Visit note: security patrol robot for indoor sites

The customer guards offices, malls and stations. Their automation team will build 60 robots a year for their own contracts. Night guards are scarce, so the robot walks the rounds, greets visitors by day and fights a small fire on command.

**Rounds**
- At least 1.1 m/s, 4 hours between charges, on 24 V.
- Doors with 800 mm clear width. It must turn round in a 1,000 mm lift bay.
- Ramps of 1 in 12 and sills of 8 mm. It must stop before stairs, whose risers start at 150 mm.
- At most 1,650 mm tall and 200 kg. Guards must be able to push it away when it is dead.
- Docks exist: two sprung fingers at 118 and 138 mm above the floor, 15 A.

**People**
- 19 inch upright touchscreen with a VESA 100 mount, all of it within accessible reach, 380 to 1,220 mm.
- All-round video from at least 1,250 mm up. Gas and smoke sensing.
- A touch of 50 N must start a stop. When it creeps among people, it must stand still before anything solid is reached.
- A visitor leaning on it with 100 N at 1,200 mm must not topple it.
- Safety functions to EN ISO 13849-1, performance level d.

**Load**
- The site's 2 kg powder extinguisher to EN 3: 110 mm bottle, 390 mm to the top of its lever, grip force up to 200 N. Guards change it on site with hand tools.
- 10 kg of optional equipment.

Dry indoor air, polished or carpeted floors, no loose cables outside.

**Money:** 20,000 euros to build each, and 60,000 euros for all tooling.

Our shop cuts, bends, welds, machines, prints and paints. Outside firms do castings, mouldings, forming of plastics, extrusions, rubber, springs, plating and circuit boards.

---

**What the rounds demand**

I book 165 kg for the robot and 10 kg for options. On a 1 in 12 ramp, 175 kg pulls back with 1,717 N × 0.083 = 142 N. Rolling at 2% adds 34 N, so the drives must push 176 N steadily. A drive wheel of 200 mm carrying up to 480 N needs 480 × 0.039 = 19 N m to climb an 8 mm sill.

The lift bay and the doors ask for a body that sweeps no more than its own width. Steered wheels would need extra motors and room. I put two driven wheels on one axle through the middle of a round base, 716 mm across the bumper. It turns on the spot inside its own circle, and its flanks never lead.

**Keeping the drive wheels on the floor**

Two drive wheels and two casters on a rigid frame fail at the first sill: the casters can lift the drive wheels clear. Springs over the drives would cure that, but the grip would change with tyre wear and floor shape.

I use a lever instead. The front caster is fixed to the frame. Both drives and the rear caster sit on one welded rocker, pivoted 85 mm behind the axle. The rear caster trails to 260 mm behind the axle, so the wheels take 175/260, or 67%, of the pivot's load, plus the drives' own weight. For a robot of 151 kg, I estimate 300 N on the front caster, 830 N on the wheels and 350 N on the rear caster; the reserve up to 165 kg and the options add to these.

The worst swing comes at a ramp's foot in reverse: 260/12 = 22 mm over 345 mm is 3.6 degrees. Rubber rings in slots stop the rocker at 4. Each pivot is a 12 mm shoulder screw in a bronze bush, at 590/(12 × 10.5) = 4.7 MPa. The bush seats are reamed in line after welding, so nothing needs setting.

**Drives**

Each wheel has a 200 W motor and a 25:1 planetary gearbox, bought as one unit with brake and encoder. At 3,000 rpm that gives 120 rpm and 1.26 m/s. Rated torque is 14 N m per wheel, 280 N of thrust for the pair against the 176 N needed. Peak is 28 N m against 19 for the sill.

The gearbox should not carry the robot. A C45 axle runs in two 6205 bearings in a turned housing, and the wheel is dished over it. The tread's middle lies 2.5 mm outside the outer bearing's middle, so that bearing sees 480 × 29.5/27 = 524 N from the weight. A tyre that skids sideways adds 0.6 × 480 × 100/27 = 1,070 N. The sum of 1.6 kN stands against a static rating near 7.8 kN. At peak torque the 6 mm key presses the aluminium hub with 2,800/(2.5 × 12) = 93 MPa, well under its yield.

The 1 N m brakes hold 25 N m at each wheel, 500 N for the pair, which is about what the tyres can use with a grip of 0.6. That gives 2.8 m/s² at 175 kg. A hand lever behind the rear door lifts both brakes through Bowden cables, so guards can push a dead robot.

**Stopping for people and stairs**

A steel ring faced with 20 mm of rubber slides fore and aft on four pins. Opposed springs give 4 × 2.8 = 11.2 N/mm. The switches trip after 2 mm, at 22 N plus friction, about 35 N. The ring meets the base plates after 14 mm.

From patrol speed no such travel is enough. Laser scanners at both ends therefore hold the robot to 0.15 m/s when anything is near. From there it needs 3 mm of delay and 0.0225/5.6 = 4 mm of braking, 7 of the 12 mm left. At 0.2 m/s the level would take 11 mm, but a full ramp 4 mm of delay and 0.04/(2 × 2.0) = 10 mm of braking, 14 in all and 2 too many.

Six distance sensors look 20 degrees down and find the floor at least 570 mm ahead of the caster. Stopping takes 445 mm. They switch at 820 mm, so a drop of 820 × sin 20 − 194 = 86 mm or more is found.

The stop button has two channels, one for the contactor and one for brakes and drive torque. Gates on the power board act without its controller.

**Using the site's own extinguisher**

A solenoid valve on a special bottle would be neat, but guards could not swap in a standard one. I leave the bottle whole and press its lever with a self-locking 300 N screw actuator, 85 mm from the lever's pivot. EN 3 allows 200 N. A hose leads to a fixed nozzle and the robot aims by turning. The bottle's seat is open in front: with yoke and hose union undone, it tilts out through a front hatch.

**A heavy foot and a light tower**

The battery is the heaviest piece, 30 kg, so it lies just above the drives. Electronics and driving take about 250 W on the level, 1,000 Wh in 4 hours. A 50 Ah pack would just do. I take 100 Ah, 2,560 Wh, for ageing, ramps and options, and its weight sits low.

The chassis is laser-cut S235 with tabs, welded and powder-coated. A casting would spend tooling money that 60 a year cannot repay. Above it, two 40 mm slotted aluminium profiles and four short pillars carry 4 mm aluminium decks. A welded tower would need machining to hold the decks true; brackets in slots are simply set. The equipment deck is too crowded for the options, so they stand on a shelf of the same sheet between the profiles, in reach of the rear door. Its middle lies over the rocker's pivots, so their 98 N leave the front caster's load as it is.

**Skin without injection moulds**

Injection moulds for panels over a metre tall would cost several times the whole 60,000 euros. The shells are 3 mm thermoformed ABS, trimmed on a router; the head and sensor bands are black polycarbonate. Forming gives no bosses, so laser-cut ABS ribs are bonded inside in a fixture. Most of the ribs slide onto pins in the decks, and eight screws hold the three large shells. Vents, camera pods and lock keepers have curved bonding faces and several hands, so they are printed in PA12 without tools.

The screen leans back 21 degrees with its centre at 956 mm. The head puts the cameras at 1,410 mm.

**Cables, air and hose**

Power for the computers climbs through grommets on the left, and most of their data through those on the right. Motor leads have loops that follow the rocker and let a drive be lowered to reach its plugs. The base's sensors end in a distribution box at each end, with one trunk up from each; the scanners' data run separately. One fan blows room air up a duct past the gas sensor and computers; the other draws it down and out. The 10 mm powder hose is clamped behind a bead at each end.

**Building and servicing**

The order is: chassis, rocker, drives, belly plate, casters, bumper, decks with their equipment and the shelf, extinguisher, screen, head, bands, shells, battery, door. A drive comes out downward once the side shell, the belly plate and four screws are off; the screws are reached from the side, through holes in the wheel. The battery slides out of the rear door on its tray.

**Check against the brief**

- Speed: met, 1.26 m/s. Ramp and sill: met by calculation, 3.6 of 4 degrees.
- 4 hours on 24 V: met by the power estimate, to be tested.
- Door and lift bay: met, 716 mm. Height: met, 1,500 mm.
- Mass: 165 kg estimated, 150 to 180; to be weighed. Pushing when dead: 34 N on the level plus the drag of the gearboxes, to be tested.
- Dock: heights met, strips centred at 118 and 138 mm, with leads for 15 A. The strips lie 24 mm inside the bumper's outline, so the fingers' reach is to be tested.
- Stairs: met by calculation on the level, 445 of 570 mm. Down a full ramp the 2.5 m/s² behind that sum falls to 1.7, and 126 + 467 = 593 mm is a miss: speed there must be held to 1.1 m/s, for 110 + 356 = 466 mm. Going up, a first riser of 150 mm lies under the scanners' 178 mm plane; how far their field must reach beyond it has to be worked out. Drops under 86 mm go unseen, so the map bars them.
- Screen: met, glass from 765 to 1,147 mm, on VESA 100 holes. Cameras: height met, 1,410 mm; a view all round without gaps is to be tested, since each looks out of a pocket.
- Gas and smoke: sensor fitted, response to be tested.
- 50 N touch: about 35 N square on, to be tested. Missed on the flanks: the ring slides only fore and aft, so beyond about 45 degrees from straight ahead 50 N no longer trips it, and the scanners must see the visitor first. There a pressure-sensitive edge must replace the plain rubber and trip the same gates below 50 N; how far it must give has to be worked out. The push grows to about 101 N plus friction by standstill, and to 123 N down a full ramp.
- Soft stop when creeping: met by calculation, 7 of 12 mm on the level, and to be tested. Down a full ramp, 3 mm of delay and 0.0225/(2 × 2.0) = 6 mm of braking make 9. The price of the 0.15 m/s is slower going among people.
- Leaning: it should not topple, about 1,480 N × 0.12 m = 178 N m against 120, to be tested. A push from the front above 300 × 285/1,100 = 78 N rocks the tower back onto its 4 degree stops. That is the lever's price. For the same reason its software lets it reverse only at a creep. A visitor could fall as the tower gives way, so a firm stand is missed: friction discs at the rocker's pivots must hold more than 100 × 1.1 − 300 × 0.285 = 24.5 N m on the level; what a ramp adds, and what they cost in wheel grip and stopping distance, has to be worked out.
- Performance level d: not shown. The scanners have one plain field output each; safety-rated ones must replace them, and the whole chain is to be assessed.
- Extinguisher: 300 N against 200; change by hand tools met if the site's valve has the M14 x 1.5 outlet drawn, which is to be asked of the customer; discharge to be tested.
- 10 kg of options: met by calculation, and included in the drive loads. The shelf has holes for M6 and takes 174 × 186 mm, 115 mm high. Even with the tower rocked back 4 degrees, the options stand 0.05 m inside the line from a drive wheel to the rear caster, and add 98 × 0.05 = 5 N m against toppling.
- No loose cables: met, all leads run inside the skin.
- Floors: not shown. The rated thrust leaves 280 − 142 = 138 N, or 8%, for rolling on carpet; that drag, and the grip of 0.6 on polished floors, on which the stopping sums rest, must be measured before release.
- Cost: not costed, neither the 20,000 euros for each robot nor the 60,000 for tooling; both have to be worked out before release. Formed shells, printed fittings, laser-cut plate and bought drives serve it.

The four changes still called for above, the edge, the discs, the safety-rated scanners and the lower speed down ramps, must be made before release. None is in the model yet: it still has the plain rubber and plain scanners, and lacks the friction discs and the speed limit.

design.py (build123d, millimetres) builds the pieces and their assembly, and ends with product, the parts list, where each made piece names the folder of its shop programs. Its other words: bodies: what moves as one, the first standing still; joins: how the copies of a body hold; joints: a tree, each at 0 in the pose drawn; after: joints that move first; holds_by: the pair that keeps a setting, or hand, or load; stops: copies that meet at the end of a range; couples: gears, screws, belts and cables; followers: pushed along until they touch; rolls: how it runs on the floor; springs: their two ends; cables: drawn only; order: each copy with the way it comes from, and how far; show: about six seconds of the product at work; comes_out: pulls right out; along: threaded on before the wire is fixed; yearly: how many are made in a year; spec: the ratings, loads, sizes and flows of such a product; drives: what moves each axis; tools: tool points with their payload; unit: two parts of one bought reducer or screw. Part 1 of 4:

FILE: design.py
"""Security patrol robot: a two-wheeled base under a tower with a touchscreen, cameras and an extinguisher. X is forward, Y left."""
import math
from bisect import bisect
from functools import cache

from build123d import *


# ---- Skin
HEIGHT, WALL, SEAM, BOND = 1500, 3, 2, 0.1
HEAD_INSET, BAND_INSET = 8, 3.5  # the black covers lap inside the white shells
# z, rear, front, half width, x of the widest line, fullness in front, fullness behind
TOWER = [
    (40, -343, 343, 343, 0, 2, 2),
    (105, -343, 343, 343, 0, 2, 2),
    (215, -330, 320, 323, -6, 2, 2),
    (450, -328, 294, 298, -25, 2.1, 2.15),
    (650, -328, 271, 282, -45, 2.2, 2.3),
    (850, -325, 232, 263, -65, 2.1, 2.5),
    (1100, -319, 160, 236, -90, 2.2, 2.8),
    (1240, -314, 125, 219, -105, 2.5, 3),
    (1300, -312, 98, 207, -110, 2.4, 3),
    (1360, -310, 58, 184, -120, 2.2, 2.8),
    (1420, -307, 29, 170, -130, 2.2, 2.7),
    (1470, -304, 3, 160, -145, 2.2, 2.7),
    (1520, -300, -50, 148, -170, 2.3, 2.7),
]
SCREEN_TILT, SCREEN_X, SCREEN_Z = 21, 210, 956
CHEST_HALF, CHEST_FOOT, CHEST_TOP, CHEST_R = 158, -270, 335, 65  # in the screen's plane
CHEST_FLARE, CHEST_DEPTH, CHEST_BLEND, CHEST_EDGE, CROWN_R = 0.35, 220, 45, 22, 34
# The loft's sections, closer together where the skin turns
BEARINGS = [0, 9, 17, 23, 28, 32, 35, 37.5, 40, 42.5, 45, 48, 52, 57, 63, 70, 78, 87, 97, 108, 119, 130, 141, 151, 161, 171, 180]
LEVELS = [70, 90, 110, 135, 165, 200, 245, 300, 365, 430, 490, 540, 578, 605, 625, 641, 655, 667, 678, 688, 698, 708, 719, 731, 745, 762, 783, 810, 845, 890, 945, 1005,
          1060, 1110, 1150, 1182, 1207, 1227, 1244, 1260, 1275, 1290, 1305, 1321, 1338, 1357, 1378, 1400, 1422, 1442, 1459, 1473, 1484, 1493, 1499.5, 1504, 1506.7, 1507.9]
SKIRT_Z, STRIP_TOP, STRIP_R, BAND_TOP, BAND_LAP, BAND_END = 90, 105, 339.7, 212, 16, 80
TONGUE_X, TONGUE_TOP_X, TONGUE_R = 104, 126, 55  # the white tongue between the bands
FLANK_SEAM, FLANK_RADII = [(-44, 1340), (-4, 825), (114, 635), (146, 170)], (200, 160)
SHOULDER, SHOULDER_RADII = [(-245, 1335), (-278, 1250), (-400, 1250)], (120, 35, 20)  # the white shells' upper edge, going back
BROW_Z, RIM_OUT, HEAD_FOOT, SURROUND_FLARE = 1267, -8, 1215, (7, 160)  # the black panel widens by 7 above 160
LIGHT_D, LIGHT_LIFT, LIGHT_DEPTH = 16, 7, 0.5
LIGHT_FEED, LIGHT_FEED_D = (15, SHOULDER[-1][1] + LIGHT_LIFT), 6  # y and z of its lead
DOOR_HALF, DOOR_GAP, DOOR_TOP = 138, 3, 1248
HATCH_HALF, HATCH_FOOT, HATCH_TOP, HATCH_R = 162, 357, 648, 28
POCKET_Y, POCKET_Z, POCKET_SIZE, POCKET_R, POCKET_DEPTH = 197, 417, (38, 145), 14, 14
OUTLET_Z, OUTLET_SIZE = 297, (14, 58)
SOUND_SLOTS, SOUND_SLOT, SOUND_SLANT = [(27 + 4 * k, 1178 - 21 * k) for k in range(3)], (48, 5), -22
GROOVES, GROOVE, GROOVE_SLANT = [(-96, 801 - 45 * k) for k in range(3)], (166, 20), -24
VENT_D, VENT_SLIT = 10, 6
SOCKET_BEARING, SOCKET_Z, SOCKET_LID, LID_SCREW_X, LID_SEAT, SOCKET_FLOOR = -134, 370, (100, 60), 36, -8, -16
SOCKET_HOLES = [(-9.5, 12), (9.5, -12)]  # XLR D-size flange
POD_X, POD_Z, POD_WINDOW, POD_R, POD_FLOOR, CAMERA_PITCH = -130, 1410, (56, 84), 16, 9, 36
MIC_X, MIC_R, MIC_D = -160, 23, 3
SONAR_Z, SONAR_D, FRONT_SONARS, REAR_SONARS = 152, 18, (-55, -20, 20, 55), (160, 200)
SCAN_Z, SCAN_SLOT = 178, (544, 20)  # the open slot in each band, for its scanner and drop sensors
GLASS, DISPLAY, VESA = (230, 410), (254, 440, 40), 100  # 19 inch panel, VESA 100
EYE_V, EYES, EYE_D, EYE_SCREW_X = 238, (-18, 18), 12, 35  # face and thermal cameras

# ---- Chassis
BASE_Z, BASE_T, BASE_R, BASE_FROM = 38, 6, 321, 106  # the drives go in and out between the two base plates
FLOOR = BASE_Z + BASE_T
EDGE_BREAK = 0.5  # on the cut edges that a hand meets under the robot
BASE_OPENINGS, BELLY_OPENINGS = 5, 2  # broken with the rims: the caster well and the four slots, which so lead their tabs in; both windows
PLATE_T, PLATE_Y, PLATE_X = 8, 192, 220  # the two drive plates
CROSS_T, CROSS_X, CROSS_FLANGE, CROSS_BEND = 6, 135, 45, 6
TAB, TAB_DEPTH, TAB_PLAY, PLATE_TAB_X, CROSS_TAB_Y, BRIDGE_TAB_X = 30, 5, 0.3, 150, 110, 180
BELLY, BELLY_PITCH, BELLY_WINDOW, CASTER_WELL, CASTER_WELL_X = (254, 430), (234, 300), (60, 24), 174, 227
CROSS_WAY_Y, PLATE_WAY_X, WAY_Z, WAY_D, PLATE_WAY_D = 125, 175, 170, 40, 20  # cable ways
SKID_D, SKID_H, SKID_WEB, SKID_BORE, SKIDS = 40, 13, 5, 13, [(x, y) for x in (262, -262) for y in (118, -118)]
# Three drop sensors at each end look 20 degrees down at the tracks of the tyres and of the caster, 570 or more ahead of the caster. They switch at 820, which passes the crest of a
# 5 degree ramp, finds a step of 90, and ends each beam within the robot's width. From 1.26 m/s the robot stops in 445: 0.1 s of delay, then 2.5 m/s2 of the 2.8 that the braked tyres grip
DROPS, DROP_Z, DROP_TILT = [((260, 92), 17), ((260, -92), -17), ((278, -42), 4.5)], 194, 20  # place and heading
DROP_SENSOR, DROP_LENS, DROP_HOLES = (15, 30, 30), 8, [(16, -6), (-2, -24)]
DROP_T, DROP_LEGS, DROP_SPAN, DROP_SCREWS = 3, (26, 37), (-31, 9), [(7, -21), (7, -1)]  # its bracket
BAND_RIB_Z, BAND_RIB_R, BAND_RIB_SPAN, BAND_RIB_RELIEF, BAND_POST_R, BAND_POST_BEARINGS, POST_D = 92, 303, 70, 80, 312, (-55, -20, 20, 55), 12
CONTACT_X, CONTACT_BLOCK, CONTACT, CONTACT_ZS, CONTACT_SCREW_Y, CONTACT_FOOT_Y, LUG_Y = -315, (18, 56, 54), (10, 84, 15), (118, 138), 10, 20, -35
SCANNER_X, SCANNER_PITCH, SCANNER_H = 278, 36, 70
SENSOR_HUB, SENSOR_HUB_PITCH, HUB_PORTS, PORT_PITCH = (196, 30, 22), 178, 11, 15

# ---- Drive; distances along the axle count from the robot's middle
WHEEL_D, WHEEL_W, TRACK, RATIO = 200, 50, 500, 25
AXLE_Z = WHEEL_D / 2
HOUSING_AT, HOUSING_L, FLANGE_D, FLANGE_T, BARREL_D, PILOT_D = 165, 99, 120, 16, 72, 60
BEARING_BORE, BEARING_D, BEARING_W, SPACER_L, BEARING_AT = 25, 52, 15, 12, 213  # 6205
CIRCLIP_D, CIRCLIP_T, CIRCLIP_GROOVE, SEAL_D, SEAL_W, RUNNER_D = 55, 2, 2.15, 45, 7, 32  # DIN 472 52x2; seal DIN 3760 32x45x7
AXLE_AT, COLLAR_D, SHAFT_D, SHAFT_DEPTH, SEAT_D, AXLE_THREAD, AXLE_END = 170, 33, 18, 27, 20, 16, 317
KEY_W, KEY_L, KEY_SINK, KEY_RISE = 6, 18, 3.5, 2.8  # DIN 6885
CHIP_D, CHIP_AT = 8, 22.5  # the cross hole in which the axle's keyway runs out
HUB_AT = BEARING_AT + 2 * (BEARING_W + SPACER_L)
RIM_D, RIM_BORE, BOSS_D, BOSS_L, WEB_HOLE_D, TREAD_R = 170, 156, 40, 24, 24, 8
HUB_SCREW_R, HUB_SCREW_ANGLES = 52, (0, 60, 120, 180)  # driven from outside, through the holes of the wheel and over the bumper
GEARBOX_SCREW_R, GEARBOX_FLANGE, GEARBOX_FLANGE_T, FORK_PLAY, FORK_LEAD = 48, 82, 10, 0.4, 5
MOTOR_D, GEARBOX_L, MOTOR_L, BRAKE_L, ENCODER_L = 80, 60, 55, 28, 15
# A hand lever behind the rear door lifts both brakes through Bowden cables, so that the robot can be pushed without power
BRAKE_PIVOT, BRAKE_ARM, BRAKE_SWING, BOWDEN_D = (40, 16), 32, 15, 5
RELEASE_AT, RELEASE_BASE, RELEASE_PITCH, RELEASE_PIVOT, RELEASE_ARM, RELEASE_L, RELEASE_LEAN, RELEASE_SWING, BOWDEN_Y = (-250, 50), (60, 44, 10), (44, 28), (-12, 22), 24, 130, 10, 20, 7

# ---- Casters and the rocker
CASTER_X, CASTER_H, CASTER_D, TRAIL, CASTER_HOLES = 230, 125, 100, 30, [(x, y) for x in (40, -40) for y in (30, -30)]
BRIDGE_X, BRIDGE_NOSE = 215, (CASTER_X + 56, 55)
# The front caster is rigid; a rocker carries both drives and the rear caster. Its lever shares the weight on any floor and at any wear:
# 300 N on the front caster, 830 N on the drive wheels, 350 N on the rear caster. The foot of a 5 degree ramp or a 10 mm sill swings it by up to 3.8 degrees
ROCKER_X, ROCKER_SWING, ROCKER_Y, CARRIER_FROM = -85, 4, HOUSING_AT + FLANGE_T, 145
ROCKER_FOOT, ROCKER_TOP, ROCKER_NOSE, ROCKER_TAIL, ARCH_R = 86, 162, 68, 143, 66  # the drive plates arch over the hubs
ROCKER_WAY, ROCKER_WAY_Z = 15, (78, 167)  # the notches in the cross ribs
ROCKER_PIN, ROCKER_PIN_L, ROCKER_THREAD, ROCKER_THREAD_L = 12, 12, 10, 16  # ISO 7379
BUSH_D, BUSH_BORE, BUSH_FLANGE = 16, 12.1, (22, 2.5)  # the bore closes as the bush is pressed in; 0.5 of end play on each side
STOP_ARM, STOP_RING_D, STOP_SLOT = 110, 24, 26  # a rubber ring on each arm runs in a slot of its drive plate

# ---- Bumper
# The rubber stands 15 proud of the skirt. It trips after 2 and meets its steel stop after 14. With anything in a scanner's field the board allows only 0.15 m/s,
# from which the robot stops in 7 of the 12 that are left, or in 9 down a full ramp: 0.02 s for switch, gates and brakes, then 2.8 m/s2, or 2.0 on that ramp
BUMPER_D, BUMPER_Z, BUMPER_H, RUBBER_T, RING_T, BUMPER_TRIP = 716, 50, 38, 20, 3, 2
RING_R = BUMPER_D / 2 - RUBBER_T - RING_T
BUMPER_TRAVEL = RING_R - BASE_R
HOOP_H = BUMPER_Z + BUMPER_H - BASE_Z  # the steel ring reaches down to the base plates, whose rims stop it
PIN_Z = BUMPER_Z + BUMPER_H / 2
PIN_Y, PIN_D, PIN_PLAY, PIN_L, TAB_X, TAB_Y, TAB_BAR = 222, 10, 0.8, 80, 150, 208, (25, 16)
BLOCK_X, BLOCK, BLOCK_SCREW_Y, KEY_HOLE = 203, (22, 36, 36), 11, (34, 20)
BLOCK_SLOT = (10, 6)  # the blocks float in slots, and are tightened once the pins run in them
# Each switch looks through a drive plate at the end of a tab, and opens when a hit on its end of the robot pushes the tab away; it is set in a slot
SWITCH_X, SWITCH_Y, SWITCH_SLOT = TAB_X - BUMPER_TRIP, TAB_Y - 2, (16, 12.4)
BUMPER_SPRING = {"wire": 1.6, "outer": 15, "active_coils": 10, "free_length": 59, "fitted_length": BLOCK_X - BLOCK[0] / 2 - TAB_X}  # 2.8 N/mm each; with friction it trips at 35 N

# ---- Decks and tower frame
DECK_T, MAIN_Z, EQUIPMENT_Z, UPPER_Z, HEAD_PLATE_Z, HEAD_FLOOR_Z = 4, 230, 500, 860, 1200, 1340
MAIN_TOP, EQUIPMENT_TOP, UPPER_TOP, HEAD_PLATE_TOP = (z + DECK_T for z in (MAIN_Z, EQUIPMENT_Z, UPPER_Z, HEAD_PLATE_Z))
MAIN_R, DECK_CLEAR = 308, 9
EQUIPMENT_SPAN, UPPER_SPAN, HEAD_PLATE_SPAN = (8, 156), (56, 150), (76, 152)  # the bearings between which a deck follows the skin
PILLAR, PILLAR_X, PILLAR_Y, SLOT, SLOT_LIP, SLOT_DEPTH = 40, -70, 160, 8.2, 4.3, 12.2  # 40 x 40 profile, slot 8
SHORT_PILLAR, SHORT_PILLARS = 30, [(x, y) for x in (150, -175) for y in (170, -170)]
BRACKET_LEG, BRACKET_W, BRACKET_T, BRACKET_HOLE = 41, 36, 6, 31
DECK_SCREW_X, DECK_SCREW_Y = 104, 168
GROMMET_D, GROMMET_WALL, RISERS = 32, 2.5, [(x, y) for y in (171, -171) for x in (10, 50)]
BATTERY_WAY, CHARGE_WAY, HEAD_WAY = (-262, -35), (-168, -208), (-110, 0)
RIB_T, RIB_W, RIB_SCREW, RIB_HOLE, RIB_TONGUE, SHELL_PIN = 6, 48, 34, 7, (45, 24), (6, 12)
# Each shell slides onto pins in the decks, and is screwed at its rear edge: the front one from the open sides, the side ones through the door.
# The ribs are bonded in a fixture that holds them by their slots and holes. For each: the deck's top that it lies on, the bearings that it spans,
# the bearings of its pins, its screw (a bearing, or a place on a tongue), and the bearing toward which its slots open
FRONT_SLIDE, SIDE_SLIDE = 180, -45
FRONT_FOOT_RIB, SIDE_FOOT_RIB = (MAIN_TOP, (24, 58), (30,), (112, 228), FRONT_SLIDE), (MAIN_TOP, (70, 151), (78, 112), 147, SIDE_SLIDE)
FRONT_UPPER_RIB, SIDE_UPPER_RIB = (UPPER_TOP, (61, 88), (), (-25, 215), FRONT_SLIDE), (UPPER_TOP, (104, 128), (111, 122), None, SIDE_SLIDE)
SIDE_TOP_RIB = (HEAD_PLATE_TOP, (116, 146), (123,), 141, SIDE_SLIDE)
HEAD_POSTS, HEAD_OPENING, ANTENNAS = [(x, y) for x in (-200, -30) for y in (95, -95)], (130, 150), [(-240, 55), (-240, -55)]
HAND_HOLE, HAND_HOLE_X = (100, 130), -190  # in the head plate, for the plugs of cameras and antennas
BATTERY, BATTERY_X, BATTERY_SCREW_Y, BATTERY_SCREW_Z = (340, 240, 230), -80, 55, 45
BATTERY_PLUG, BATTERY_PLUG_Y, BATTERY_PLUG_Z = (18, 82, 36), 70, 90  # on its rear face, just inside the door
TRAY_T, TRAY_HALF, TRAY_WALL, TRAY_WALL_H, TRAY_REAR, TRAY_LOCKS = 4, 132, 170, 65, -280, [(-269, 117), (-269, -117)]
RAIL, RAIL_Y, RAIL_LIP, RAIL_PITCH, RAIL_SCREW_Y, TRAY_RAIL_XS, HATCH_RAIL_X = (90, 24, 16), 138, 6.5, 60, 4, (45, -170), 145
BRACKET_SHEET, BRACKET_HALF, BRACKET_SPAN, CHEEK_SPAN, CHEEK_ZS, CHEEK_SCREW_ZS = 3, 105, (-245, 255), (20, 215), (1000, 1135), (1025, 1110)
LIP_END, LIP_H = -225, 25  # the cheeks run on as lips behind the screen's foot
BOSS, BOSS_HOLE, BOSSES, DISPLAY_WAY = 16, 13, [(x, v) for x in (75, -75) for v in (232, -232)], (0, 120)
SIDE_PLATE_T, FAN, FAN_PITCH, FAN_X, FAN_Z, SPEAKER_X, SPEAKER_Z, SPEAKER_D, SPEAKER_PITCH, SIDE_SCREW_Z = 4, 80, 71.5, -135, 757, 22, 1150, 46, 58, 22
GRILLE_R, GRILLE_SLOT, GRILLE_PITCH = 38, 7, 11
# The left fan draws room air through its vent and blows it up a duct, over the gas sensor and the computers; the right one draws it down again and out
FAN_T, GUARD_T, FAN_SEAL, FAN_SEAL_SQUEEZE = 25, 1, (94, 74, 8), 2
DUCT_W, DUCT_WALL, DUCT_YS, DUCT_R, DUCT_BOSS = 84, 2.5, (98, 140), 50, 12
PILLAR_OUT, PILLAR_IN = PILLAR_Y + PILLAR / 2, PILLAR_Y - PILLAR / 2
PLENUM_Y = PILLAR_OUT + SIDE_PLATE_T + FAN_T + GUARD_T + FAN_SEAL[2] - FAN_SEAL_SQUEEZE
# The shelf for options lies between the air ducts, its middle over the rocker's pivots, so that its load doesn't lift the front caster
SHELF_X, SHELF_Z, SHELF, SHELF_EAR, SHELF_SCREW_ZS = -82, 735, (174, 186), (36, 62), (24, 50)
# Bought boxes: size, place, pitch of their four M4
DRIVER, DRIVER_PITCH, DRIVER_SOCKETS, DRIVERS = (130, 80, 35), (110, 60), 5, [(15, 85), (15, -85)]
UNITS = {
    "Contactor": ((70, 66, 60), (-96, -102, EQUIPMENT_TOP), (54, 50)),
    "Isolator": ((66, 66, 45), (-243, -93, EQUIPMENT_TOP), (48, 48)),
    "Main fuse": ((50, 70, 30), (-170, -95, EQUIPMENT_TOP), (34, 54)),
    "Charge guard": ((70, 66, 28), (-105, -222, EQUIPMENT_TOP), (54, 50)),
    "Inertial sensor": ((44, 44, 16), (15, 0, EQUIPMENT_TOP), (30, 30)),
    "Gas sensor": ((50, 36, 25), (-160, 164, UPPER_TOP), (36, 22)),
    "Navigation computer": ((150, 190, 55), (-195, -3, UPPER_TOP), (120, 160)),
    "Image computer": ((110, 120, 50), (-38, -68, UPPER_TOP), (90, 100)),
    "Converter": ((110, 80, 35), (-38, 70, UPPER_TOP), (90, 60)),
    "Router": ((80, 100, 30), (70, -75, UPPER_TOP), (60, 80)),
    "Amplifier": ((70, 70, 30), (65, 75, UPPER_TOP), (50, 50)),
}
BOARD, BOARD_T, BOARD_AT, STANDOFF_L, PLUG_H = (160, 130), 1.6, (-135, 22), 12, 7
BOARD_HOLES, PLUG_ROW = [(x, y) for x in (-75, 0, 75) for y in (60, -60)], 56
PLUGS = {**{name: (x, -PLUG_ROW) for name, x in (("supply", -58), ("converter", -34), ("contactor", -14), ("enable", 18), ("right brake", 38), ("left brake", 49), ("trigger", 62))},
         **{name: (x, PLUG_ROW) for name, x in (("left fan", -64), ("light", -53), ("stop", -39), ("release", -26), ("link", -14), ("rear sensors", 19), ("front sensors", 52))},
         **{name: (-72, y) for name, y in (("right fan", -8), ("charger", 8), ("battery", 30))}}

# ---- Doors
HINGE_X, HINGE_Y, DOOR_SWING = -250, 180, 85
ARM_T, ARM_LIFT, NECK_RADII, NECK_ANGLES, EYE_R, ARM_W, PIVOT_D, PIVOT_L = 8, 1.6, (70, 86), (238, 322), 11, 24, 8, 10
TAIL_R, TAIL_ANGLE, TAIL_W, TAIL_SLOT = 25, 45, 18, 9  # a screw in each arm's tail runs in a slot of the deck, and stops the open door
HATCH_LOCK_Z, DOOR_LOCK_Y, DOOR_LOCK_Z, CAM_DEPTH, CAM_T, CAM_L, HATCH_CAM_L, CAM_SQUARE = 618, -118, 700, 14, 2, 36, 52, 6
LOCK_D, LOCK_FLATS, LOCK_PLAY = 16, 13.5, 0.25  # 16 mm cam lock in its double-D hole
KEEPER_W, KEEPER_FROM, KEEPER_BEYOND, KEEPER_RAMP, CAM_PLAY, PRONG_Y, PRONG_TIP = 30, 15, 12, 7, 0.5, 102, 115
HATCH_KEEPER_W, KEEPER_GATE = 72, (37, 32)  # the extinguisher's lever swings out between the two ledges of the hatch's keeper
STOP_Z, STOP_HOLE = 1150, 22.5  # 22 mm panel device

# ---- Extinguisher
BOTTLE_X, BOTTLE_D, BOTTLE_H, VALVE_Z, LEVER_X, LEVER_Z, LEVER_TOP = 165, 110, 335, 595, 180, 618, 624
# The bottle's foot stands in a seat that is open to the front: with the yoke off and the hose uncoupled, it tilts out through the hatch
RING_D, RING_H, RING_JAW, RING_SCREW_R, RING_SCREW_ANGLES, BOTTLE_TILT = 138, 12, 25, 62, (78, 105, 255, 282), 29
CLAMP_T, CLAMP_HALF, CLAMP_GAP, CLAMP_SCREW_Y, YOKE_EAR, SADDLE_BACK, SADDLE_SCREWS = 20, 82, 2, 70, 20, 68, [(-52, 62), (-52, -62)]
OUTLET_THREAD, OUTLET_END, UNION_L, UNION_DEPTH, HOSE_CLAMP_W = 14, 27, 16, 9, 7  # M14 x 1.5 union
HOSE_FROM = BOTTLE_X + OUTLET_END - UNION_DEPTH + UNION_L
NOZZLE_X, NOZZLE_D, NOZZLE_H, NOZZLE_BORE, BARB_D, BARB_L, JET, HOSE_D, HOSE_BORE = 283, 26, 76, 7, 10.6, 16, (3, 10), 17, 10
BEAD_D, BEAD_L, NOZZLE_PIN, PIN_HOLE, NOZZLE_PIN_Y = 12.2, 4, (3, 10), (3.2, 8), 9  # each hose clamp sits behind a bead; a spring pin aims the nozzle
TRIGGER_X, TRIGGER_L, TRIGGER_STROKE, TRIGGER_GAP, TRIGGER_SCREWS = 95, 165, 50, 20, [(0, 0), (-40, 0)]  # tilting the bottle out lifts its lever 9 toward the rod

PITCH = {3: 0.5, 4: 0.7, 5: 0.8, 6: 1, 8: 1.25, 10: 1.5}
CLEAR = {3: 3.4, 4: 4.5, 5: 5.5, 6: 6.6, 8: 9}
WASHERS = {4: (12, 1), 5: (15, 1.2), 6: (12, 1.6)}  # captive under the heads that bear on plastics
CLINCH = {5: (6.4, 8.7, 2), 6: (8.7, 11, 4)}  # hole, body, height
ON, UNDER = (Align.CENTER, Align.CENTER, Align.MIN), (Align.CENTER, Align.CENTER, Align.MAX)
UP, DOWN, AHEAD, BACK, LEFT, RIGHT = (0, 0, 1), (0, 0, -1), (1, 0, 0), (-1, 0, 0), (0, 1, 0), (0, -1, 0)
SIN, COS = math.sin(math.radians(SCREEN_TILT)), math.cos(math.radians(SCREEN_TILT))
SCREEN = Plane((SCREEN_X, 0, SCREEN_Z), LEFT, (COS, 0, SIN))
FLANK = Plane.XZ  # what is sketched here is extruded toward -Y
FAR = 400


# ---------------------------------------------------------------- common features


def at(spot, up=UP, ahead=None):
    return Location(Plane(origin=spot, x_dir=ahead, z_dir=up))


def polar(r, angle):
    return r * math.cos(math.radians(angle)), r * math.sin(math.radians(angle))


def grid(long, wide, centre=(0, 0)):
    return [(centre[0] + u * long / 2, centre[1] + v * wide / 2) for u in (1, -1) for v in (1, -1)]


def both(spots):
    """The spots and their mirror images on the right side."""
    return [(x, side * y) for side in (1, -1) for x, y in spots]


def on(spots, z):
    """Upright places at a height."""
    return [Pos(x, y, z) for x, y in spots]


def under(spots, z):
    return [at((x, y, z), DOWN) for x, y in spots]


def holes(d, spots):
    for spot in spots:
        with Locations(spot):
            Circle(d / 2, mode=Mode.SUBTRACT)


def bores(d, depth, places):
    """Holes that go in against each place's z."""
    with Locations(*places):
        Cylinder(d / 2, depth, align=UNDER, mode=Mode.SUBTRACT)


def tapped(d, depth, places):
    bores(d, depth, places)
    bores(round(d - PITCH[d], 1), depth + 3 * PITCH[d], places)


def disc(d, z0, z1, mode=Mode.ADD, spot=(0, 0)):
    with Locations((*spot, z0)):
        Cylinder(d / 2, z1 - z0, align=ON, mode=mode)


def block(long, wide, z0, z1, mode=Mode.ADD, spot=(0, 0), r=0):
    with BuildSketch(Plane.XY.offset(z0)) as plan:
        with Locations(spot):
            RectangleRounded(long, wide, r) if r else Rectangle(long, wide)
    extrude(plan.sketch, z1 - z0, mode=mode)


def chamfered(corners):
    """Corners (u, v) or (u, v, chamfer) as plain points."""
    points = []
    for before, here, after in zip(corners[-1:] + corners, corners, corners[1:] + corners[:1]):
        spot = Vector(here[:2])
        points += [tuple(spot + (Vector(other[:2]) - spot).normalized() * here[2])[:2] for other in (before, after)] if len(here) > 2 else [here]
    return points


def largest_openings(face, count):
    return face.inner_wires().sort_by(SortBy.LENGTH)[-count:]


def rims(faces, openings):
    """The edges round each face, and round so many of its largest openings."""
    return [edge for face in faces for wire in (face.outer_wire(), *largest_openings(face, openings)) for edge in wire.edges()]


def outline(corners, radii=0):
    """A closed outline with a radius at each corner."""
    with BuildSketch() as shape:
        with BuildLine():
            Polyline(*corners, close=True)
        make_face()
        for spot, r in zip(corners, radii if isinstance(radii, list) else [radii] * len(corners)):
            if r:
                fillet(shape.vertices().sort_by_distance((*spot, 0))[0], r)
    face = shape.face()
    return Sketch([face if face.normal_at().Z > 0 else -face])


def half_section(corners):
    return Plane.XZ * outline(chamfered(corners))


def arcs(points):
    for k in range(0, len(points) - 2, 2):
        ThreePointArc(*points[k:k + 3])


def sector(inner, outer, first, last):
    with BuildSketch() as shape:
        with BuildLine():
            for r in (inner, outer):
                ThreePointArc(*(polar(r, a) for a in (first, (first + last) / 2, last)))
            for a in (first, last):
                Line(polar(inner, a), polar(outer, a))
        make_face()
    face = shape.face()
    return Sketch([face if face.normal_at().Z > 0 else -face])


def bends(corners, radius):
    """The arcs that round a run of straights, as wide as they have room for: start, heading there, end, heading there."""
    found = []
    for a, b, c in zip(corners, corners[1:], corners[2:]):
        u, v = (b - a).normalized(), (c - b).normalized()
        room = min((b - a).length * (1 if a is corners[0] else 0.5), (c - b).length * (1 if c is corners[-1] else 0.5)) - 0.3
        reach = min(radius * math.tan(math.radians(u.get_angle(v) / 2)), room)
        if u.get_angle(v) > 0.3:
            found.append((b - u * reach, u, b + v * reach, v))
    return found


def folded(wide, high, t, radius, legs=2):
    """The section of a channel that stands on y = 0, or with one leg its half at +x."""
    with BuildSketch() as shape:
        with Locations((0, high)):
            RectangleRounded(wide, 2 * high, radius + t)
            RectangleRounded(wide - 2 * t, 2 * (high - t), radius, mode=Mode.SUBTRACT)
        Rectangle(wide, high, align=(Align.CENTER if legs == 2 else Align.MIN, Align.MIN), mode=Mode.INTERSECT)
    return shape.sketch


# ---------------------------------------------------------------- the skin, from which all shells are cut


@cache
def tower_row(z):
    """The tower's sizes at a height, on curves through its rows that never overshoot them."""
    k = min(max(bisect([r[0] for r in TOWER], z) - 1, 0), len(TOWER) - 2)

    def rate(i, c):
        p, q = ((TOWER[j + 1][c] - TOWER[j][c]) / (TOWER[j + 1][0] - TOWER[j][0]) for j in (max(i - 1, 0), min(i, len(TOWER) - 2)))
        return 2 * p * q / (p + q) if p * q > 0 else 0

    a, b = TOWER[k:k + 2]
    h = b[0] - a[0]
    t = (z - a[0]) / h
    return [(1 + 2 * t) * (1 - t) ** 2 * a[c] + t * (1 - t) ** 2 * h * rate(k, c) + t * t * (3 - 2 * t) * b[c] + t * t * (t - 1) * h * rate(k + 1, c) for c in range(1, 7)]


def corner(a, b, r):
    """Distance from the rounded edge between two faces that lie a and b away."""
    return math.hypot(max(a + r, 0), max(b + r, 0)) + min(max(a, b) + r, 0) - r


def outside(x, y, z):
    """How far a point is outside the skin: the tower, with the chest blended on, faced for the screen and crowned."""
    rear, front, half, mid, n_front, n_rear = tower_row(z)
    long, n = (front - mid, n_front) if x > mid else (mid - rear, n_rear)
    tower = ((abs((x - mid) / long) ** n + abs(y / half) ** n) ** (1 / n) - 1) * half
    out, up = (x - SCREEN_X) * COS + (z - SCREEN_Z) * SIN, (z - SCREEN_Z) * COS - (x - SCREEN_X) * SIN
    chest = corner(abs(y) - CHEST_HALF, max(CHEST_FOOT - up, up - CHEST_TOP), CHEST_R) + CHEST_FLARE * out * (1 + out / CHEST_DEPTH)
    body = -corner(-tower, -chest, CHEST_BLEND)
    return corner(corner(body, out - HEAD_INSET, CHEST_EDGE), z - HEIGHT - HEAD_INSET, CROWN_R)


def skin_point(start, way):
    """Where a ray from inside meets the skin, and the normal there."""
    near, far = 0, 2 * FAR
    for _ in range(28):
        t = (near + far) / 2
        spot = [s + t * w for s, w in zip(start, way)]
        near, far = (t, far) if outside(*spot) < 0 else (near, t)
    spot = Vector(spot)
    return spot, Vector([outside(*(spot + Vector(w) / 50)) - outside(*(spot - Vector(w) / 50)) for w in (AHEAD, LEFT, UP)]).normalized()


@cache
def section(z):
    spine = 60 * math.sin(math.pi * min(z, 1100) / 1400) ** 2 - 170 * (max(z - 700, 0) / 800) ** 1.5  # runs behind the chest and up into the head
    return [skin_point((spine, 0, z), (*polar(1, a), 0)) for a in BEARINGS]


@cache
def hull(depth):
    """All that lies so far or further under the skin."""
    wires = []
    for z in LEVELS:
        left = [spot - normal * depth for spot, normal in section(z)]
        if z in (LEVELS[0], LEVELS[-1]):
            left = [Vector(p.X, p.Y, left[0].Z) for p in left]
        points = left[::-1] + [Vector(p.X, -p.Y, p.Z) for p in left[1:-1]]
        wires.append(Wire([Edge.make_spline(points, periodic=True, parameters=[180 - a for a in BEARINGS[:0:-1]] + [180 + a for a in BEARINGS])]))
    return Solid.make_loft(wires)


def keep_wall(depth, wall=WALL):
    """Of what is built so far, keeps the wall that starts at this depth."""
    add(hull(depth), mode=Mode.INTERSECT)
    add(hull(depth + wall), mode=Mode.SUBTRACT)


@cache
def seat(depth, start, way, ahead=None):
    """The plane that touches a hull where a ray from inside meets it."""
    spot, normal = max(hull(depth).find_intersection_points(Axis(start, way)), key=lambda hit: hit[0].dot(Vector(way)))
    ahead = Vector(ahead) if ahead else Vector(UP).cross(normal)
    return Plane(spot, ahead - normal * ahead.dot(normal), normal)


def plan(z, bearing, depth, centre=0):
    """The point of a level's outline at a bearing, so far under the skin."""
    way = Vector(polar(1, bearing))
    spot, normal = skin_point((centre, 0, z), way)
    return tuple(round(v, 2) for v in spot - way * (depth / normal.dot(way)))[:2]


def spread(first, last, count):
    return [first + (last - first) * k / (count - 1) for k in range(count)]


def bond_line(z, first, last, count=7, depth=WALL, centre=0):
    """Points on the inside of a shell, less the adhesive."""
    spots = [seat(depth, (centre, 0, z), (*polar(1, a), 0)) for a in spread(first, last, count)]
    return [tuple(round(v, 2) for v in s.origin - s.z_dir * BOND / 2)[:2] for s in spots]


def screen_line(z, out):
    return SCREEN_X + (out - (z - SCREEN_Z) * SIN) / COS, z


def socket_seat():
    return seat(0, (0, 0, SOCKET_Z), (*polar(1, SOCKET_BEARING), 0))


def hatch_lock_seat():
    return seat(0, (0, 0, HATCH_LOCK_Z), AHEAD, UP).offset(0.15)  # the skin is hollow here


def door_lock_seat():
    return seat(0, (0, DOOR_LOCK_Y, DOOR_LOCK_Z), BACK, RIGHT)


def stop_seat():
    return seat(0, (0, 0, STOP_Z), BACK)


def sonar_seats(bearings):
    return [seat(BAND_INSET, (0, 0, SONAR_Z), (*polar(1, a), 0)) for a in bearings]


@cache
def pod_seat(way):
    """The floor of a camera's pocket: upright, behind the window's upper edge."""
    top = seat(HEAD_INSET, (POD_X, 0, POD_Z + POD_WINDOW[1] / 2), way).origin
    return Plane((round(top.X) - 10 * way[0], round(top.Y) - 10 * way[1], POD_Z), Vector(UP).cross(Vector(way)), way)


# ---------------------------------------------------------------- shells: thermoformed, then trimmed on the router


def white_outline():
    """The white shells from the side: under the light line and over the two bands."""
    foot = [(-FAR, BAND_TOP), (-TONGUE_TOP_X, BAND_TOP), (-TONGUE_X, STRIP_TOP), (-TONGUE_X, SKIRT_Z)]
    top = [screen_line(HATCH_FOOT, RIM_OUT), screen_line(BROW_Z, RIM_OUT), *SHOULDER]
    return outline([*foot, *[(-x, z) for x, z in foot[::-1]], *top], [0, TONGUE_R, 0, 0, 0, 0, TONGUE_R, 0, 0, *SHOULDER_RADII, 0])


def flank_outline(side):
    """What lies ahead of the flank seam (1), or behind it (-1)."""
    seam = [(x + side * SEAM / 2, z) for x, z in FLANK_SEAM]
    with BuildSketch() as shape:
        add(outline([*seam, (seam[-1][0], 0), (side * 2 * FAR, 0), (side * 2 * FAR, seam[0][1])], [0, *FLANK_RADII, 0, 0, 0, 0]))
        add(white_outline(), mode=Mode.INTERSECT)
    return shape.sketch


def hatch_outline(gap=0):
    return Plane.YZ * outline(grid(2 * (HATCH_HALF + gap), 0, (0, HATCH_FOOT - gap))[::2] + grid(2 * (HATCH_HALF + gap), 0, (0, HATCH_TOP + gap))[::-2], HATCH_R + gap)


def pocket_outline(side, margin=0):
    with BuildSketch(Plane.YZ) as shape:
        with Locations((side * POCKET_Y, POCKET_Z)):
            RectangleRounded(POCKET_SIZE[0] + 2 * margin, POCKET_SIZE[1] + 2 * margin, POCKET_R + margin)
    return shape.sketch


def outlet_outline():
    with BuildSketch(Plane.YZ) as shape:
        with Locations((0, OUTLET_Z)):
            SlotOverall(OUTLET_SIZE[1], OUTLET_SIZE[0], rotation=90)
    return shape.sketch


def slots(spots, size, slant):
    with BuildSketch(FLANK) as shape:
        with Locations(*spots):
            SlotOverall(*size, rotation=slant)
    return shape.sketch


def window(plane, size, r):
    with BuildSketch(plane) as shape:
        RectangleRounded(*size, r)
    return shape.sketch


@cache
def make_front_shell():
    with BuildPart() as part:
        extrude(FLANK * flank_outline(1), FAR, both=True)
        keep_wall(0)
        for opening in (hatch_outline(SEAM), pocket_outline(1), pocket_outline(-1), outlet_outline()):
            extrude(opening, FAR, AHEAD, mode=Mode.SUBTRACT)
        extrude(slots(SOUND_SLOTS, SOUND_SLOT, SOUND_SLANT), FAR, both=True, mode=Mode.SUBTRACT)
    return part.part


@cache
def side_shell(side):
    with BuildPart() as part:
        extrude(Pos(Y=side * (DOOR_HALF + DOOR_GAP)) * (FLANK * flank_outline(-1)), FAR, (0, side, 0))
        keep_wall(0)
        extrude(slots(GROOVES, GROOVE, GROOVE_SLANT), FAR, both=True, mode=Mode.SUBTRACT)
    return part.part


def make_left_shell():
    return side_shell(1)


def make_right_shell():
    with BuildPart() as part:
        add(side_shell(-1))
        extrude(window(socket_seat(), SOCKET_LID, 10), 20, both=True, mode=Mode.SUBTRACT)
    return part.part


def lock_hole(plane):
    with BuildSketch(plane) as shape:
        Circle((LOCK_D + LOCK_PLAY) / 2)
        Rectangle(2 * LOCK_D, LOCK_FLATS + LOCK_PLAY, mode=Mode.INTERSECT)
    return shape.sketch


def make_hatch():
    with BuildPart() as part:
        extrude(hatch_outline(), FAR, AHEAD)
        keep_wall(0)
        extrude(lock_hole(hatch_lock_seat()), 10, both=True, mode=Mode.SUBTRACT)
    return part.part


def make_rear_door():
    with BuildPart() as part:
        block(FAR, 2 * DOOR_HALF, BAND_TOP, DOOR_TOP, spot=(-FAR / 2, 0))
        keep_wall(0)
        extrude(lock_hole(door_lock_seat()), 10, both=True, mode=Mode.SUBTRACT)
        bores(STOP_HOLE, 20, [stop_seat().offset(10).location])
    return part.part


def scan_slot():
    with BuildSketch(Plane.YZ) as shape:
        with Locations((0, SCAN_Z)):
            SlotOverall(*SCAN_SLOT)
    return shape.sketch


def band(end, sonars):
    with BuildPart() as part:
        block(FAR, 2 * FAR, SKIRT_Z, BAND_TOP + BAND_LAP, spot=(end * (BAND_END + FAR / 2), 0))
        keep_wall(BAND_INSET)
        extrude(scan_slot(), FAR, (end, 0, 0), mode=Mode.SUBTRACT)
        bores(SONAR_D, 20, [s.offset(10).location for s in sonar_seats(sonars)])
    return part.part


def contact_window():
    return window(Plane.YZ.shift_origin((0, 0, sum(CONTACT_ZS) / 2)), (CONTACT[1] + 8, CONTACT_ZS[1] - CONTACT_ZS[0] + CONTACT[2] + 8), 5)


def make_front_band():
    return band(1, FRONT_SONARS)


def make_rear_band():
    with BuildPart() as part:
        add(band(-1, REAR_SONARS))
        extrude(contact_window(), FAR, BACK, mode=Mode.SUBTRACT)
    return part.part


def strip_span():
    return round(math.degrees(math.acos((TONGUE_X + 1) / STRIP_R)), 1)


def make_skirt_strip():
    with BuildPart() as part:
        extrude(sector(STRIP_R, STRIP_R + WALL, -strip_span(), strip_span()), STRIP_TOP - SKIRT_Z)
    return part.part


def mic_spots():
    return [(MIC_X + x, y) for x, y in grid(2 * MIC_R, 2 * MIC_R)]


def make_head_cover():
    with BuildPart() as part:
        block(2 * FAR, 2 * FAR, HEAD_FOOT, HEIGHT + 20)
        keep_wall(HEAD_INSET)
        for way in (AHEAD, LEFT, BACK, RIGHT):
            extrude(window(pod_seat(way).offset(-POD_FLOOR), POD_WINDOW, POD_R), 100, mode=Mode.SUBTRACT)
        bores(MIC_D, 20, [(x, y, HEIGHT + 10) for x, y in mic_spots()])
        bores(LIGHT_FEED_D, FAR / 2, [at((-FAR, *LIGHT_FEED), BACK)])
    return part.part


def make_surround():
    """The black panel round the screen, out to the light line; built in the screen's plane."""
    inset, top = LIGHT_D / 2 + 4, round((HEAD_FOOT - 0.5 - SCREEN_Z) / COS, 1)
    edge = [(CHEST_HALF - inset, CHEST_FOOT + inset), (CHEST_HALF - inset, SURROUND_FLARE[1]), (CHEST_HALF - inset + SURROUND_FLARE[0], top)]
    with BuildPart() as part:
        with BuildSketch():
            add(outline(edge + [(-x, v) for x, v in edge[::-1]], [CHEST_R - inset, FAR, 0, 0, FAR, CHEST_R - inset]))
            RectangleRounded(*GLASS, 4, mode=Mode.SUBTRACT)
            holes(EYE_D, [(x, EYE_V) for x in EYES])
        extrude(amount=WALL, dir=DOWN)
    return part.part


def light_path():
    """The light line's left half: from the middle of the chest's foot, up beside the screen and over the shoulder to the back."""
    pivot_y, pivot_v, out = CHEST_HALF - CHEST_R, CHEST_FOOT + CHEST_R, RIM_OUT + LIGHT_LIFT
    rays = [(SCREEN.from_local_coords((y, pivot_v, out)), -SCREEN.y_dir) for y in (0, pivot_y / 3, 2 * pivot_y / 3)]
    rays += [(SCREEN.from_local_coords((pivot_y, pivot_v, out)), SCREEN.x_dir * x + SCREEN.y_dir * v) for x, v in (polar(1, a) for a in spread(-90, 0, 5))]
    edges = white_outline().wire().offset_2d(LIGHT_LIFT).edges()
    spots = [e @ ((k + 0.5) / n) for e in edges for n in [math.ceil(e.length / (18 if e.geom_type == GeomType.CIRCLE else 28))] for k in range(n)]
    spots = [(p.X, p.Y) for p in spots if p.Y > rays[-1][0].Z + 15 and p.X > SHOULDER[1][0] - 5]
    rays += [((x, 0, z), LEFT) for x, z in sorted(spots, reverse=True)]
    rays += [((POD_X, y, SHOULDER[-1][1] + LIGHT_LIFT), BACK) for y in spread(DOOR_HALF - 18, 1, 5)]
    return [spot - normal * LIGHT_DEPTH for spot, normal in (skin_point(*ray) for ray in rays)]


def make_light_line():
    left = light_path()
    corners = left[::-1] + [Vector(p.X, -p.Y, p.Z) for p in left[1:]]
    with BuildPart() as part:
        with BuildLine() as path:
            last = corners[0]
            for start, way, end, _ in bends(corners, FAR):
                Line(last, start)
                TangentArc(start, end, tangent=way)
                last = end
            Line(last, corners[-1])
        with BuildSketch(Plane(corners[0], z_dir=corners[1] - corners[0])):
            Circle(LIGHT_D / 2)
        sweep(path=path.wire())
    return part.part


# ---------------------------------------------------------------- printed fittings, bonded behind the shells' openings


def vent(side):
    """A plenum behind the three grooves, whose floor meets the fan; air passes a slit along the top of each groove, and a hole at its rear end."""
    along, across = Vector(polar(1, GROOVE_SLANT)), Vector(polar(1, GROOVE_SLANT + 90))
    out, floor = (0, side, 0), PLENUM_Y + DUCT_WALL

    def rim(inset, y):
        reach, rise = along * (GROOVE[0] / 2 + 8 - inset), Vector(0, GROOVE[1] - inset)
        top, foot = Vector(GROOVES[0]) + rise, Vector(GROOVES[-1]) - rise
        return Pos(Y=side * y) * (FLANK * outline([tuple(p)[:2] for p in (foot - reach, foot + reach, top + reach, top - reach)], 8 - inset))

    with BuildPart() as part:
        extrude(rim(0, PLENUM_Y), FAR, out)
        add(hull(WALL + BOND), mode=Mode.INTERSECT)
        with BuildPart(mode=Mode.SUBTRACT):
            extrude(rim(DUCT_WALL, floor), FAR, out)
            add(hull(WALL + HEAD_INSET), mode=Mode.INTERSECT)
        with BuildPart(mode=Mode.SUBTRACT):
            extrude(slots(GROOVES, GROOVE, GROOVE_SLANT), FAR, out)
            add(hull(HEAD_INSET), mode=Mode.SUBTRACT)
        slits = [Vector(g) + across * (GROOVE[1] - VENT_SLIT - 2) / 2 + along * VENT_D / 2 for g in GROOVES]
        extrude(Pos(Y=side * (floor + 1)) * slots(slits, (GROOVE[0] - 2 * GROOVE[1], VENT_SLIT), GROOVE_SLANT), FAR, out, mode=Mode.SUBTRACT)
        ends = [Vector(g) - along * (GROOVE[0] - GROOVE[1]) / 2 for g in GROOVES]
        bores(VENT_D, FAR - floor - 1, [at((p.X, side * FAR, p.Y), out) for p in ends])
        bores(FAN_SEAL[1], DUCT_WALL, [at((FAN_X, side * floor, FAN_Z), out)])
    return part.part


def make_left_vent():
    return vent(1)


def make_right_vent():
    return vent(-1)


def pocket(side):
    with BuildPart() as part:
        extrude(pocket_outline(side, 7), FAR, AHEAD)
        keep_wall(WALL + BOND, POCKET_DEPTH - BOND)
        with BuildPart(mode=Mode.SUBTRACT):
            extrude(pocket_outline(side), FAR, AHEAD)
            add(hull(POCKET_DEPTH), mode=Mode.SUBTRACT)
    return part.part


def make_left_pocket():
    return pocket(1)


def make_right_pocket():
    return pocket(-1)


def pod(way):
    floor = pod_seat(way)
    with BuildPart() as part:
        extrude(window(floor.offset(-POD_FLOOR), [v + 14 for v in POD_WINDOW], POD_R + 7), 100)
        add(hull(HEAD_INSET + WALL + BOND), mode=Mode.INTERSECT)
        extrude(window(floor, POD_WINDOW, POD_R), 100, mode=Mode.SUBTRACT)
        bores(15, POD_FLOOR, [floor.location])
        bores(2.3, POD_FLOOR - 1, [floor.location * at((x, 0, -POD_FLOOR), DOWN) for x in (CAMERA_PITCH / 2, -CAMERA_PITCH / 2)])
    return part.part


def make_front_pod():
    return pod(AHEAD)


def make_left_pod():
    return pod(LEFT)


def make_rear_pod():
    return pod(BACK)


def make_right_pod():
    return pod(RIGHT)


def make_socket_box():
    ends = [(LID_SCREW_X, 0), (-LID_SCREW_X, 0)]
    with BuildPart() as part:
        block(SOCKET_LID[0] + 16, SOCKET_LID[1] + 16, LID_SEAT - 4, 0, r=18)
        add(socket_seat().location.inverse() * hull(WALL + BOND), mode=Mode.INTERSECT)
        block(2 * LID_SCREW_X + 12, SOCKET_LID[1] - 8, SOCKET_FLOOR - 6, LID_SEAT - 4, r=6)
        block(*SOCKET_LID, LID_SEAT, 0, Mode.SUBTRACT, r=10)
        block(2 * LID_SCREW_X - 14, SOCKET_LID[1] - 16, SOCKET_FLOOR, 0, Mode.SUBTRACT, r=4)
        bores(24, 10, [(0, 0, SOCKET_FLOOR)])
        bores(2.3, 10, [(*spot, SOCKET_FLOOR) for spot in SOCKET_HOLES])
        bores(5, 10, [(*spot, LID_SEAT) for spot in ends])
    return part.part


def make_socket_lid():
    ends = [(LID_SCREW_X, 0, 0), (-LID_SCREW_X, 0, 0)]
    with BuildPart() as part:
        block(SOCKET_LID[0] - SEAM, SOCKET_LID[1] - SEAM, LID_SEAT, 5, r=9)
        add(socket_seat().location.inverse() * hull(0), mode=Mode.INTERSECT)
        bores(CLEAR[4], 10, ends)
        bores(9, -LID_SEAT - WALL, ends)
    return part.part


def keeper(lock, reach, wide, gate=None):
    """The door rests on its ledge, and the lock's cam turns in behind it, up a chamfer and a ramp. The cam is bent to take up the play."""
    back, end = CAM_PLAY - CAM_DEPTH, reach + KEEPER_BEYOND
    with BuildPart() as part:
        block(end - KEEPER_FROM, wide, back, 20, spot=((KEEPER_FROM + end) / 2, 0), r=3)
        chamfer(part.faces().sort_by(Axis.Z)[0].edges(), 1.5)
        if gate:
            block(*gate, back, 20, Mode.SUBTRACT, (gate[0] / 2, 0), 3)
        split(bisect_by=Plane((reach - 2, 0, back), z_dir=Vector(UP).rotate(Axis.Y, KEEPER_RAMP)))
        add(lock.location.inverse() * hull(WALL + BOND), mode=Mode.INTERSECT)
    return part.part


def make_hatch_keeper():
    return keeper(hatch_lock_seat(), HATCH_CAM_L, HATCH_KEEPER_W, KEEPER_GATE)


def make_door_keeper():
    return keeper(door_lock_seat(), CAM_L, KEEPER_W)


def lock_cam(reach):
    with BuildPart() as part:
        with BuildSketch():
            SlotCenterPoint((reach / 2 - 4, 0), (0, 0), 16)
            Rectangle(CAM_SQUARE + 0.2, CAM_SQUARE + 0.2, mode=Mode.SUBTRACT)
        extrude(amount=CAM_T)
    return part.part


def make_hatch_cam():
    return lock_cam(HATCH_CAM_L)


def make_lock_cam():
    return lock_cam(CAM_L)


# ---------------------------------------------------------------- ribs that are bonded into the shells and screwed to the decks


def rib_spot(z, bearing):
    return tuple(round(v) for v in plan(z, bearing, RIB_SCREW))


def rib_pins(rib):
    return [rib_spot(rib[0], a) for a in rib[2]]


def rib_screws(rib):
    return [] if rib[3] is None else [rib[3] if isinstance(rib[3], tuple) else rib_spot(rib[0], rib[3])]


def shell_rib(rib, hole=RIB_HOLE):
    z, (first, last), _, screw, opening = rib
    rim, inner = bond_line(z + RIB_T, first, last), [plan(z, a, RIB_W) for a in spread(first, last, 3)]
    mouth = [(0, RIB_HOLE / 2), (RIB_HOLE, RIB_HOLE / 2), (RIB_W, 1.5 * RIB_HOLE)]
    with BuildPart() as part:
        with BuildSketch():
            with BuildLine():
                arcs(rim)
                arcs(inner)
                Line(rim[0], inner[0])
                Line(rim[-1], inner[-1])
            make_face()
            if isinstance(screw, tuple):
                with Locations((screw[0] + RIB_TONGUE[0] / 2, screw[1])):
                    SlotCenterToCenter(*RIB_TONGUE)
            for spot in rib_pins(rib):
                add(Pos(spot) * Rot(Z=opening) * outline(mouth + [(x, -y) for x, y in mouth[::-1]]), mode=Mode.SUBTRACT)
            holes(RIB_HOLE, rib_pins(rib))
            holes(hole, rib_screws(rib))
        extrude(amount=RIB_T, dir=UP)
    return part.part

def make_front_foot_rib():
    return shell_rib(FRONT_FOOT_RIB)


def make_side_foot_rib():
    return shell_rib(SIDE_FOOT_RIB)


def make_front_upper_rib():
    return shell_rib(FRONT_UPPER_RIB)


def make_side_upper_rib():
    return shell_rib(SIDE_UPPER_RIB)


def make_side_top_rib():
    return shell_rib(SIDE_TOP_RIB, 6)  # takes an M5 insert


def band_posts():
    return [polar(BAND_POST_R, a) for a in BAND_POST_BEARINGS]


def make_band_rib():
    rim = round(bond_line(BAND_RIB_Z + RIB_T, -1, 1, 3, BAND_INSET + WALL)[1][0], 1)
    with BuildPart() as part:
        with BuildSketch():
            add(sector(BAND_RIB_R, rim, -BAND_RIB_SPAN, BAND_RIB_SPAN))
            holes(2 * BAND_RIB_RELIEF, [(CASTER_X, 0)])  # clears the caster at the top of its swing
            holes(CLEAR[5], band_posts() + both([(-CONTACT_X, CONTACT_FOOT_Y)]))
        extrude(amount=RIB_T)
    return part.part


def make_head_floor():
    rim = bond_line(HEAD_FLOOR_Z + RIB_T, 0, 180, 25, HEAD_INSET + WALL, POD_X)
    with BuildPart() as part:
        with BuildSketch():
            with BuildLine():
                arcs(rim)
                arcs([(x, -y) for x, y in rim])
            make_face()
            with Locations((POD_X + 15, 0)):
                RectangleRounded(*HEAD_OPENING, 30, mode=Mode.SUBTRACT)
            holes(CLEAR[5], HEAD_POSTS)
            holes(CLEAR[4], ANTENNAS)
        extrude(amount=RIB_T, dir=UP)
    return part.part


def make_hatch_prong():
    """Slides under a rail block until its shoulder meets the block."""
    edge, shoulder = RAIL_Y - RAIL[1] / 2 + RAIL_LIP - 0.5, HATCH_RAIL_X + RAIL[0] / 2 + 0.5
    rim = bond_line(EQUIPMENT_TOP + TRAY_T, 21, 32, 3)
    with BuildPart() as part:
        with BuildSketch():
            with BuildLine():
                arcs(rim)
                Polyline(rim[-1], (shoulder, rim[-1][1]), (shoulder, edge), (PRONG_TIP + 10, edge), (PRONG_TIP, edge - 4), (PRONG_TIP, PRONG_Y), rim[0])
            make_face()
        extrude(amount=TRAY_T, dir=UP)
    return part.part


def door_arm(deck_top):
    """A rib across the door, and a gooseneck that reaches round the side shell's edge to the pivot."""
    z = deck_top + ARM_LIFT + ARM_T
    rim, inner = bond_line(z, 157, 199, 7), [plan(z, a, ARM_W) for a in spread(157, 199, 3)]
    with BuildPart() as part:
        with BuildSketch() as shape:
            with BuildLine():
                arcs(rim)
                arcs(inner)
                Line(rim[0], inner[0])
                Line(rim[-1], inner[-1])
            make_face()
            holes(2 * NECK_RADII[0], [(HINGE_X, HINGE_Y)])
            with Locations((HINGE_X, HINGE_Y)):
                add(sector(*NECK_RADII, *NECK_ANGLES))
                SlotCenterPoint(polar(sum(NECK_RADII) / 4, NECK_ANGLES[1]), (0, 0), NECK_RADII[1] - NECK_RADII[0] - 1)
                SlotCenterPoint(polar(TAIL_R / 2, TAIL_ANGLE), (0, 0), TAIL_W)
                Circle(EYE_R)
                holes(8, [polar(TAIL_R, TAIL_ANGLE)])
                Circle(PIVOT_D / 2 + 0.15, mode=Mode.SUBTRACT)
        extrude(amount=ARM_T, dir=UP)
    return part.part


def make_lower_door_arm():
    return door_arm(EQUIPMENT_TOP)


def make_upper_door_arm():
    return door_arm(UPPER_TOP)


def post(long):
    with BuildPart() as part:
        disc(POST_D, 0, long)
        tapped(5, 13, [at((0, 0, long)), at((0, 0, 0), DOWN)])
    return part.part


def make_band_post():
    return post(BAND_RIB_Z - FLOOR)


def make_head_post():
    return post(HEAD_FLOOR_Z - HEAD_PLATE_TOP)


def make_surround_boss():
    with BuildPart() as part:
        revolve(half_section([(2.5, 0), (BOSS / 2, 0), (BOSS / 2, DISPLAY[2]), (0, DISPLAY[2]), (0, BOSS_HOLE), (2.5, BOSS_HOLE - 1.5)]), Axis.Z)  # takes an M4 insert
    return part.part


# ---------------------------------------------------------------- welded chassis


def block_screws():
    return [(end * BLOCK_X, side * PIN_Y + y) for end in (1, -1) for side in (1, -1) for y in (BLOCK_SCREW_Y, -BLOCK_SCREW_Y)]


def make_base_plate():
    """The front one; turned round, it is the rear one."""
    ahead = lambda spots: [spot for spot in spots if spot[0] > 0]
    with BuildPart() as part:
        with BuildSketch() as plate:
            Circle(BASE_R)
            with Locations((BASE_FROM, 0)):
                Rectangle(FAR, 2 * FAR, align=(Align.MIN, Align.CENTER), mode=Mode.INTERSECT)
            fillet(plate.vertices().group_by(Axis.X)[0], 10)
            holes(CASTER_WELL, [(CASTER_WELL_X, 0)])
            with Locations(*both([(PLATE_TAB_X, PLATE_Y + PLATE_T / 2)])):
                Rectangle(TAB + TAB_PLAY, PLATE_T + TAB_PLAY, mode=Mode.SUBTRACT)
            with Locations(*both([(CROSS_X - CROSS_T / 2, CROSS_TAB_Y)])):
                Rectangle(CROSS_T + TAB_PLAY, TAB + TAB_PLAY, mode=Mode.SUBTRACT)
            with Locations(*ahead(block_screws())):
                SlotOverall(*BLOCK_SLOT, rotation=90, mode=Mode.SUBTRACT)
            holes(CLEAR[5], band_posts())
            holes(6, ahead(SKIDS + grid(*BELLY_PITCH)))
        extrude(amount=BASE_T)
        chamfer(rims(part.faces().filter_by(Plane.XY), BASE_OPENINGS), EDGE_BREAK)
    return part.part


def make_belly_plate():
    """Ties the base plates together under the drives; the hubs' flanges dip into its windows."""
    with BuildPart() as part:
        with BuildSketch():
            RectangleRounded(*BELLY, 15)
            holes(7, grid(*BELLY_PITCH))
            with Locations(*both([(0, HOUSING_AT + FLANGE_T / 2)])):
                RectangleRounded(*BELLY_WINDOW, 4, mode=Mode.SUBTRACT)
        extrude(amount=BASE_T)
        chamfer(rims(part.faces().filter_by(Plane.XY), BELLY_OPENINGS), EDGE_BREAK)
    return part.part


def make_drive_plate():
    """Drawn lying: y is the height above the floor. It carries the rocker's bush and stops it."""
    with BuildPart() as part:
        with BuildSketch():
            add(outline([(-PLATE_X, FLOOR), (PLATE_X, FLOOR), (PLATE_X, MAIN_Z), (-PLATE_X, MAIN_Z)], [0, 0, 10, 10]))
            with Locations((PLATE_TAB_X, FLOOR), (-PLATE_TAB_X, FLOOR)):
                Rectangle(TAB, 2 * TAB_DEPTH)
            with Locations((BRIDGE_TAB_X, CASTER_H + PLATE_T / 2)):
                Rectangle(TAB + TAB_PLAY, PLATE_T + TAB_PLAY, mode=Mode.SUBTRACT)
            with Locations((0, 0)):
                SlotCenterToCenter(2 * AXLE_Z, 2 * ARCH_R, rotation=90, mode=Mode.SUBTRACT)
            with Locations((ROCKER_X - STOP_ARM, AXLE_Z)):
                SlotOverall(STOP_RING_D + 2 * round(polar(STOP_ARM, ROCKER_SWING)[1], 1), STOP_SLOT, rotation=90, mode=Mode.SUBTRACT)
            with Locations((SWITCH_X, PIN_Z), (-SWITCH_X, PIN_Z)):
                SlotOverall(*SWITCH_SLOT, mode=Mode.SUBTRACT)
            holes(BUSH_D, [(ROCKER_X, AXLE_Z)])
            holes(PLATE_WAY_D, [(PLATE_WAY_X, WAY_Z)])
        extrude(amount=PLATE_T)
    return part.part
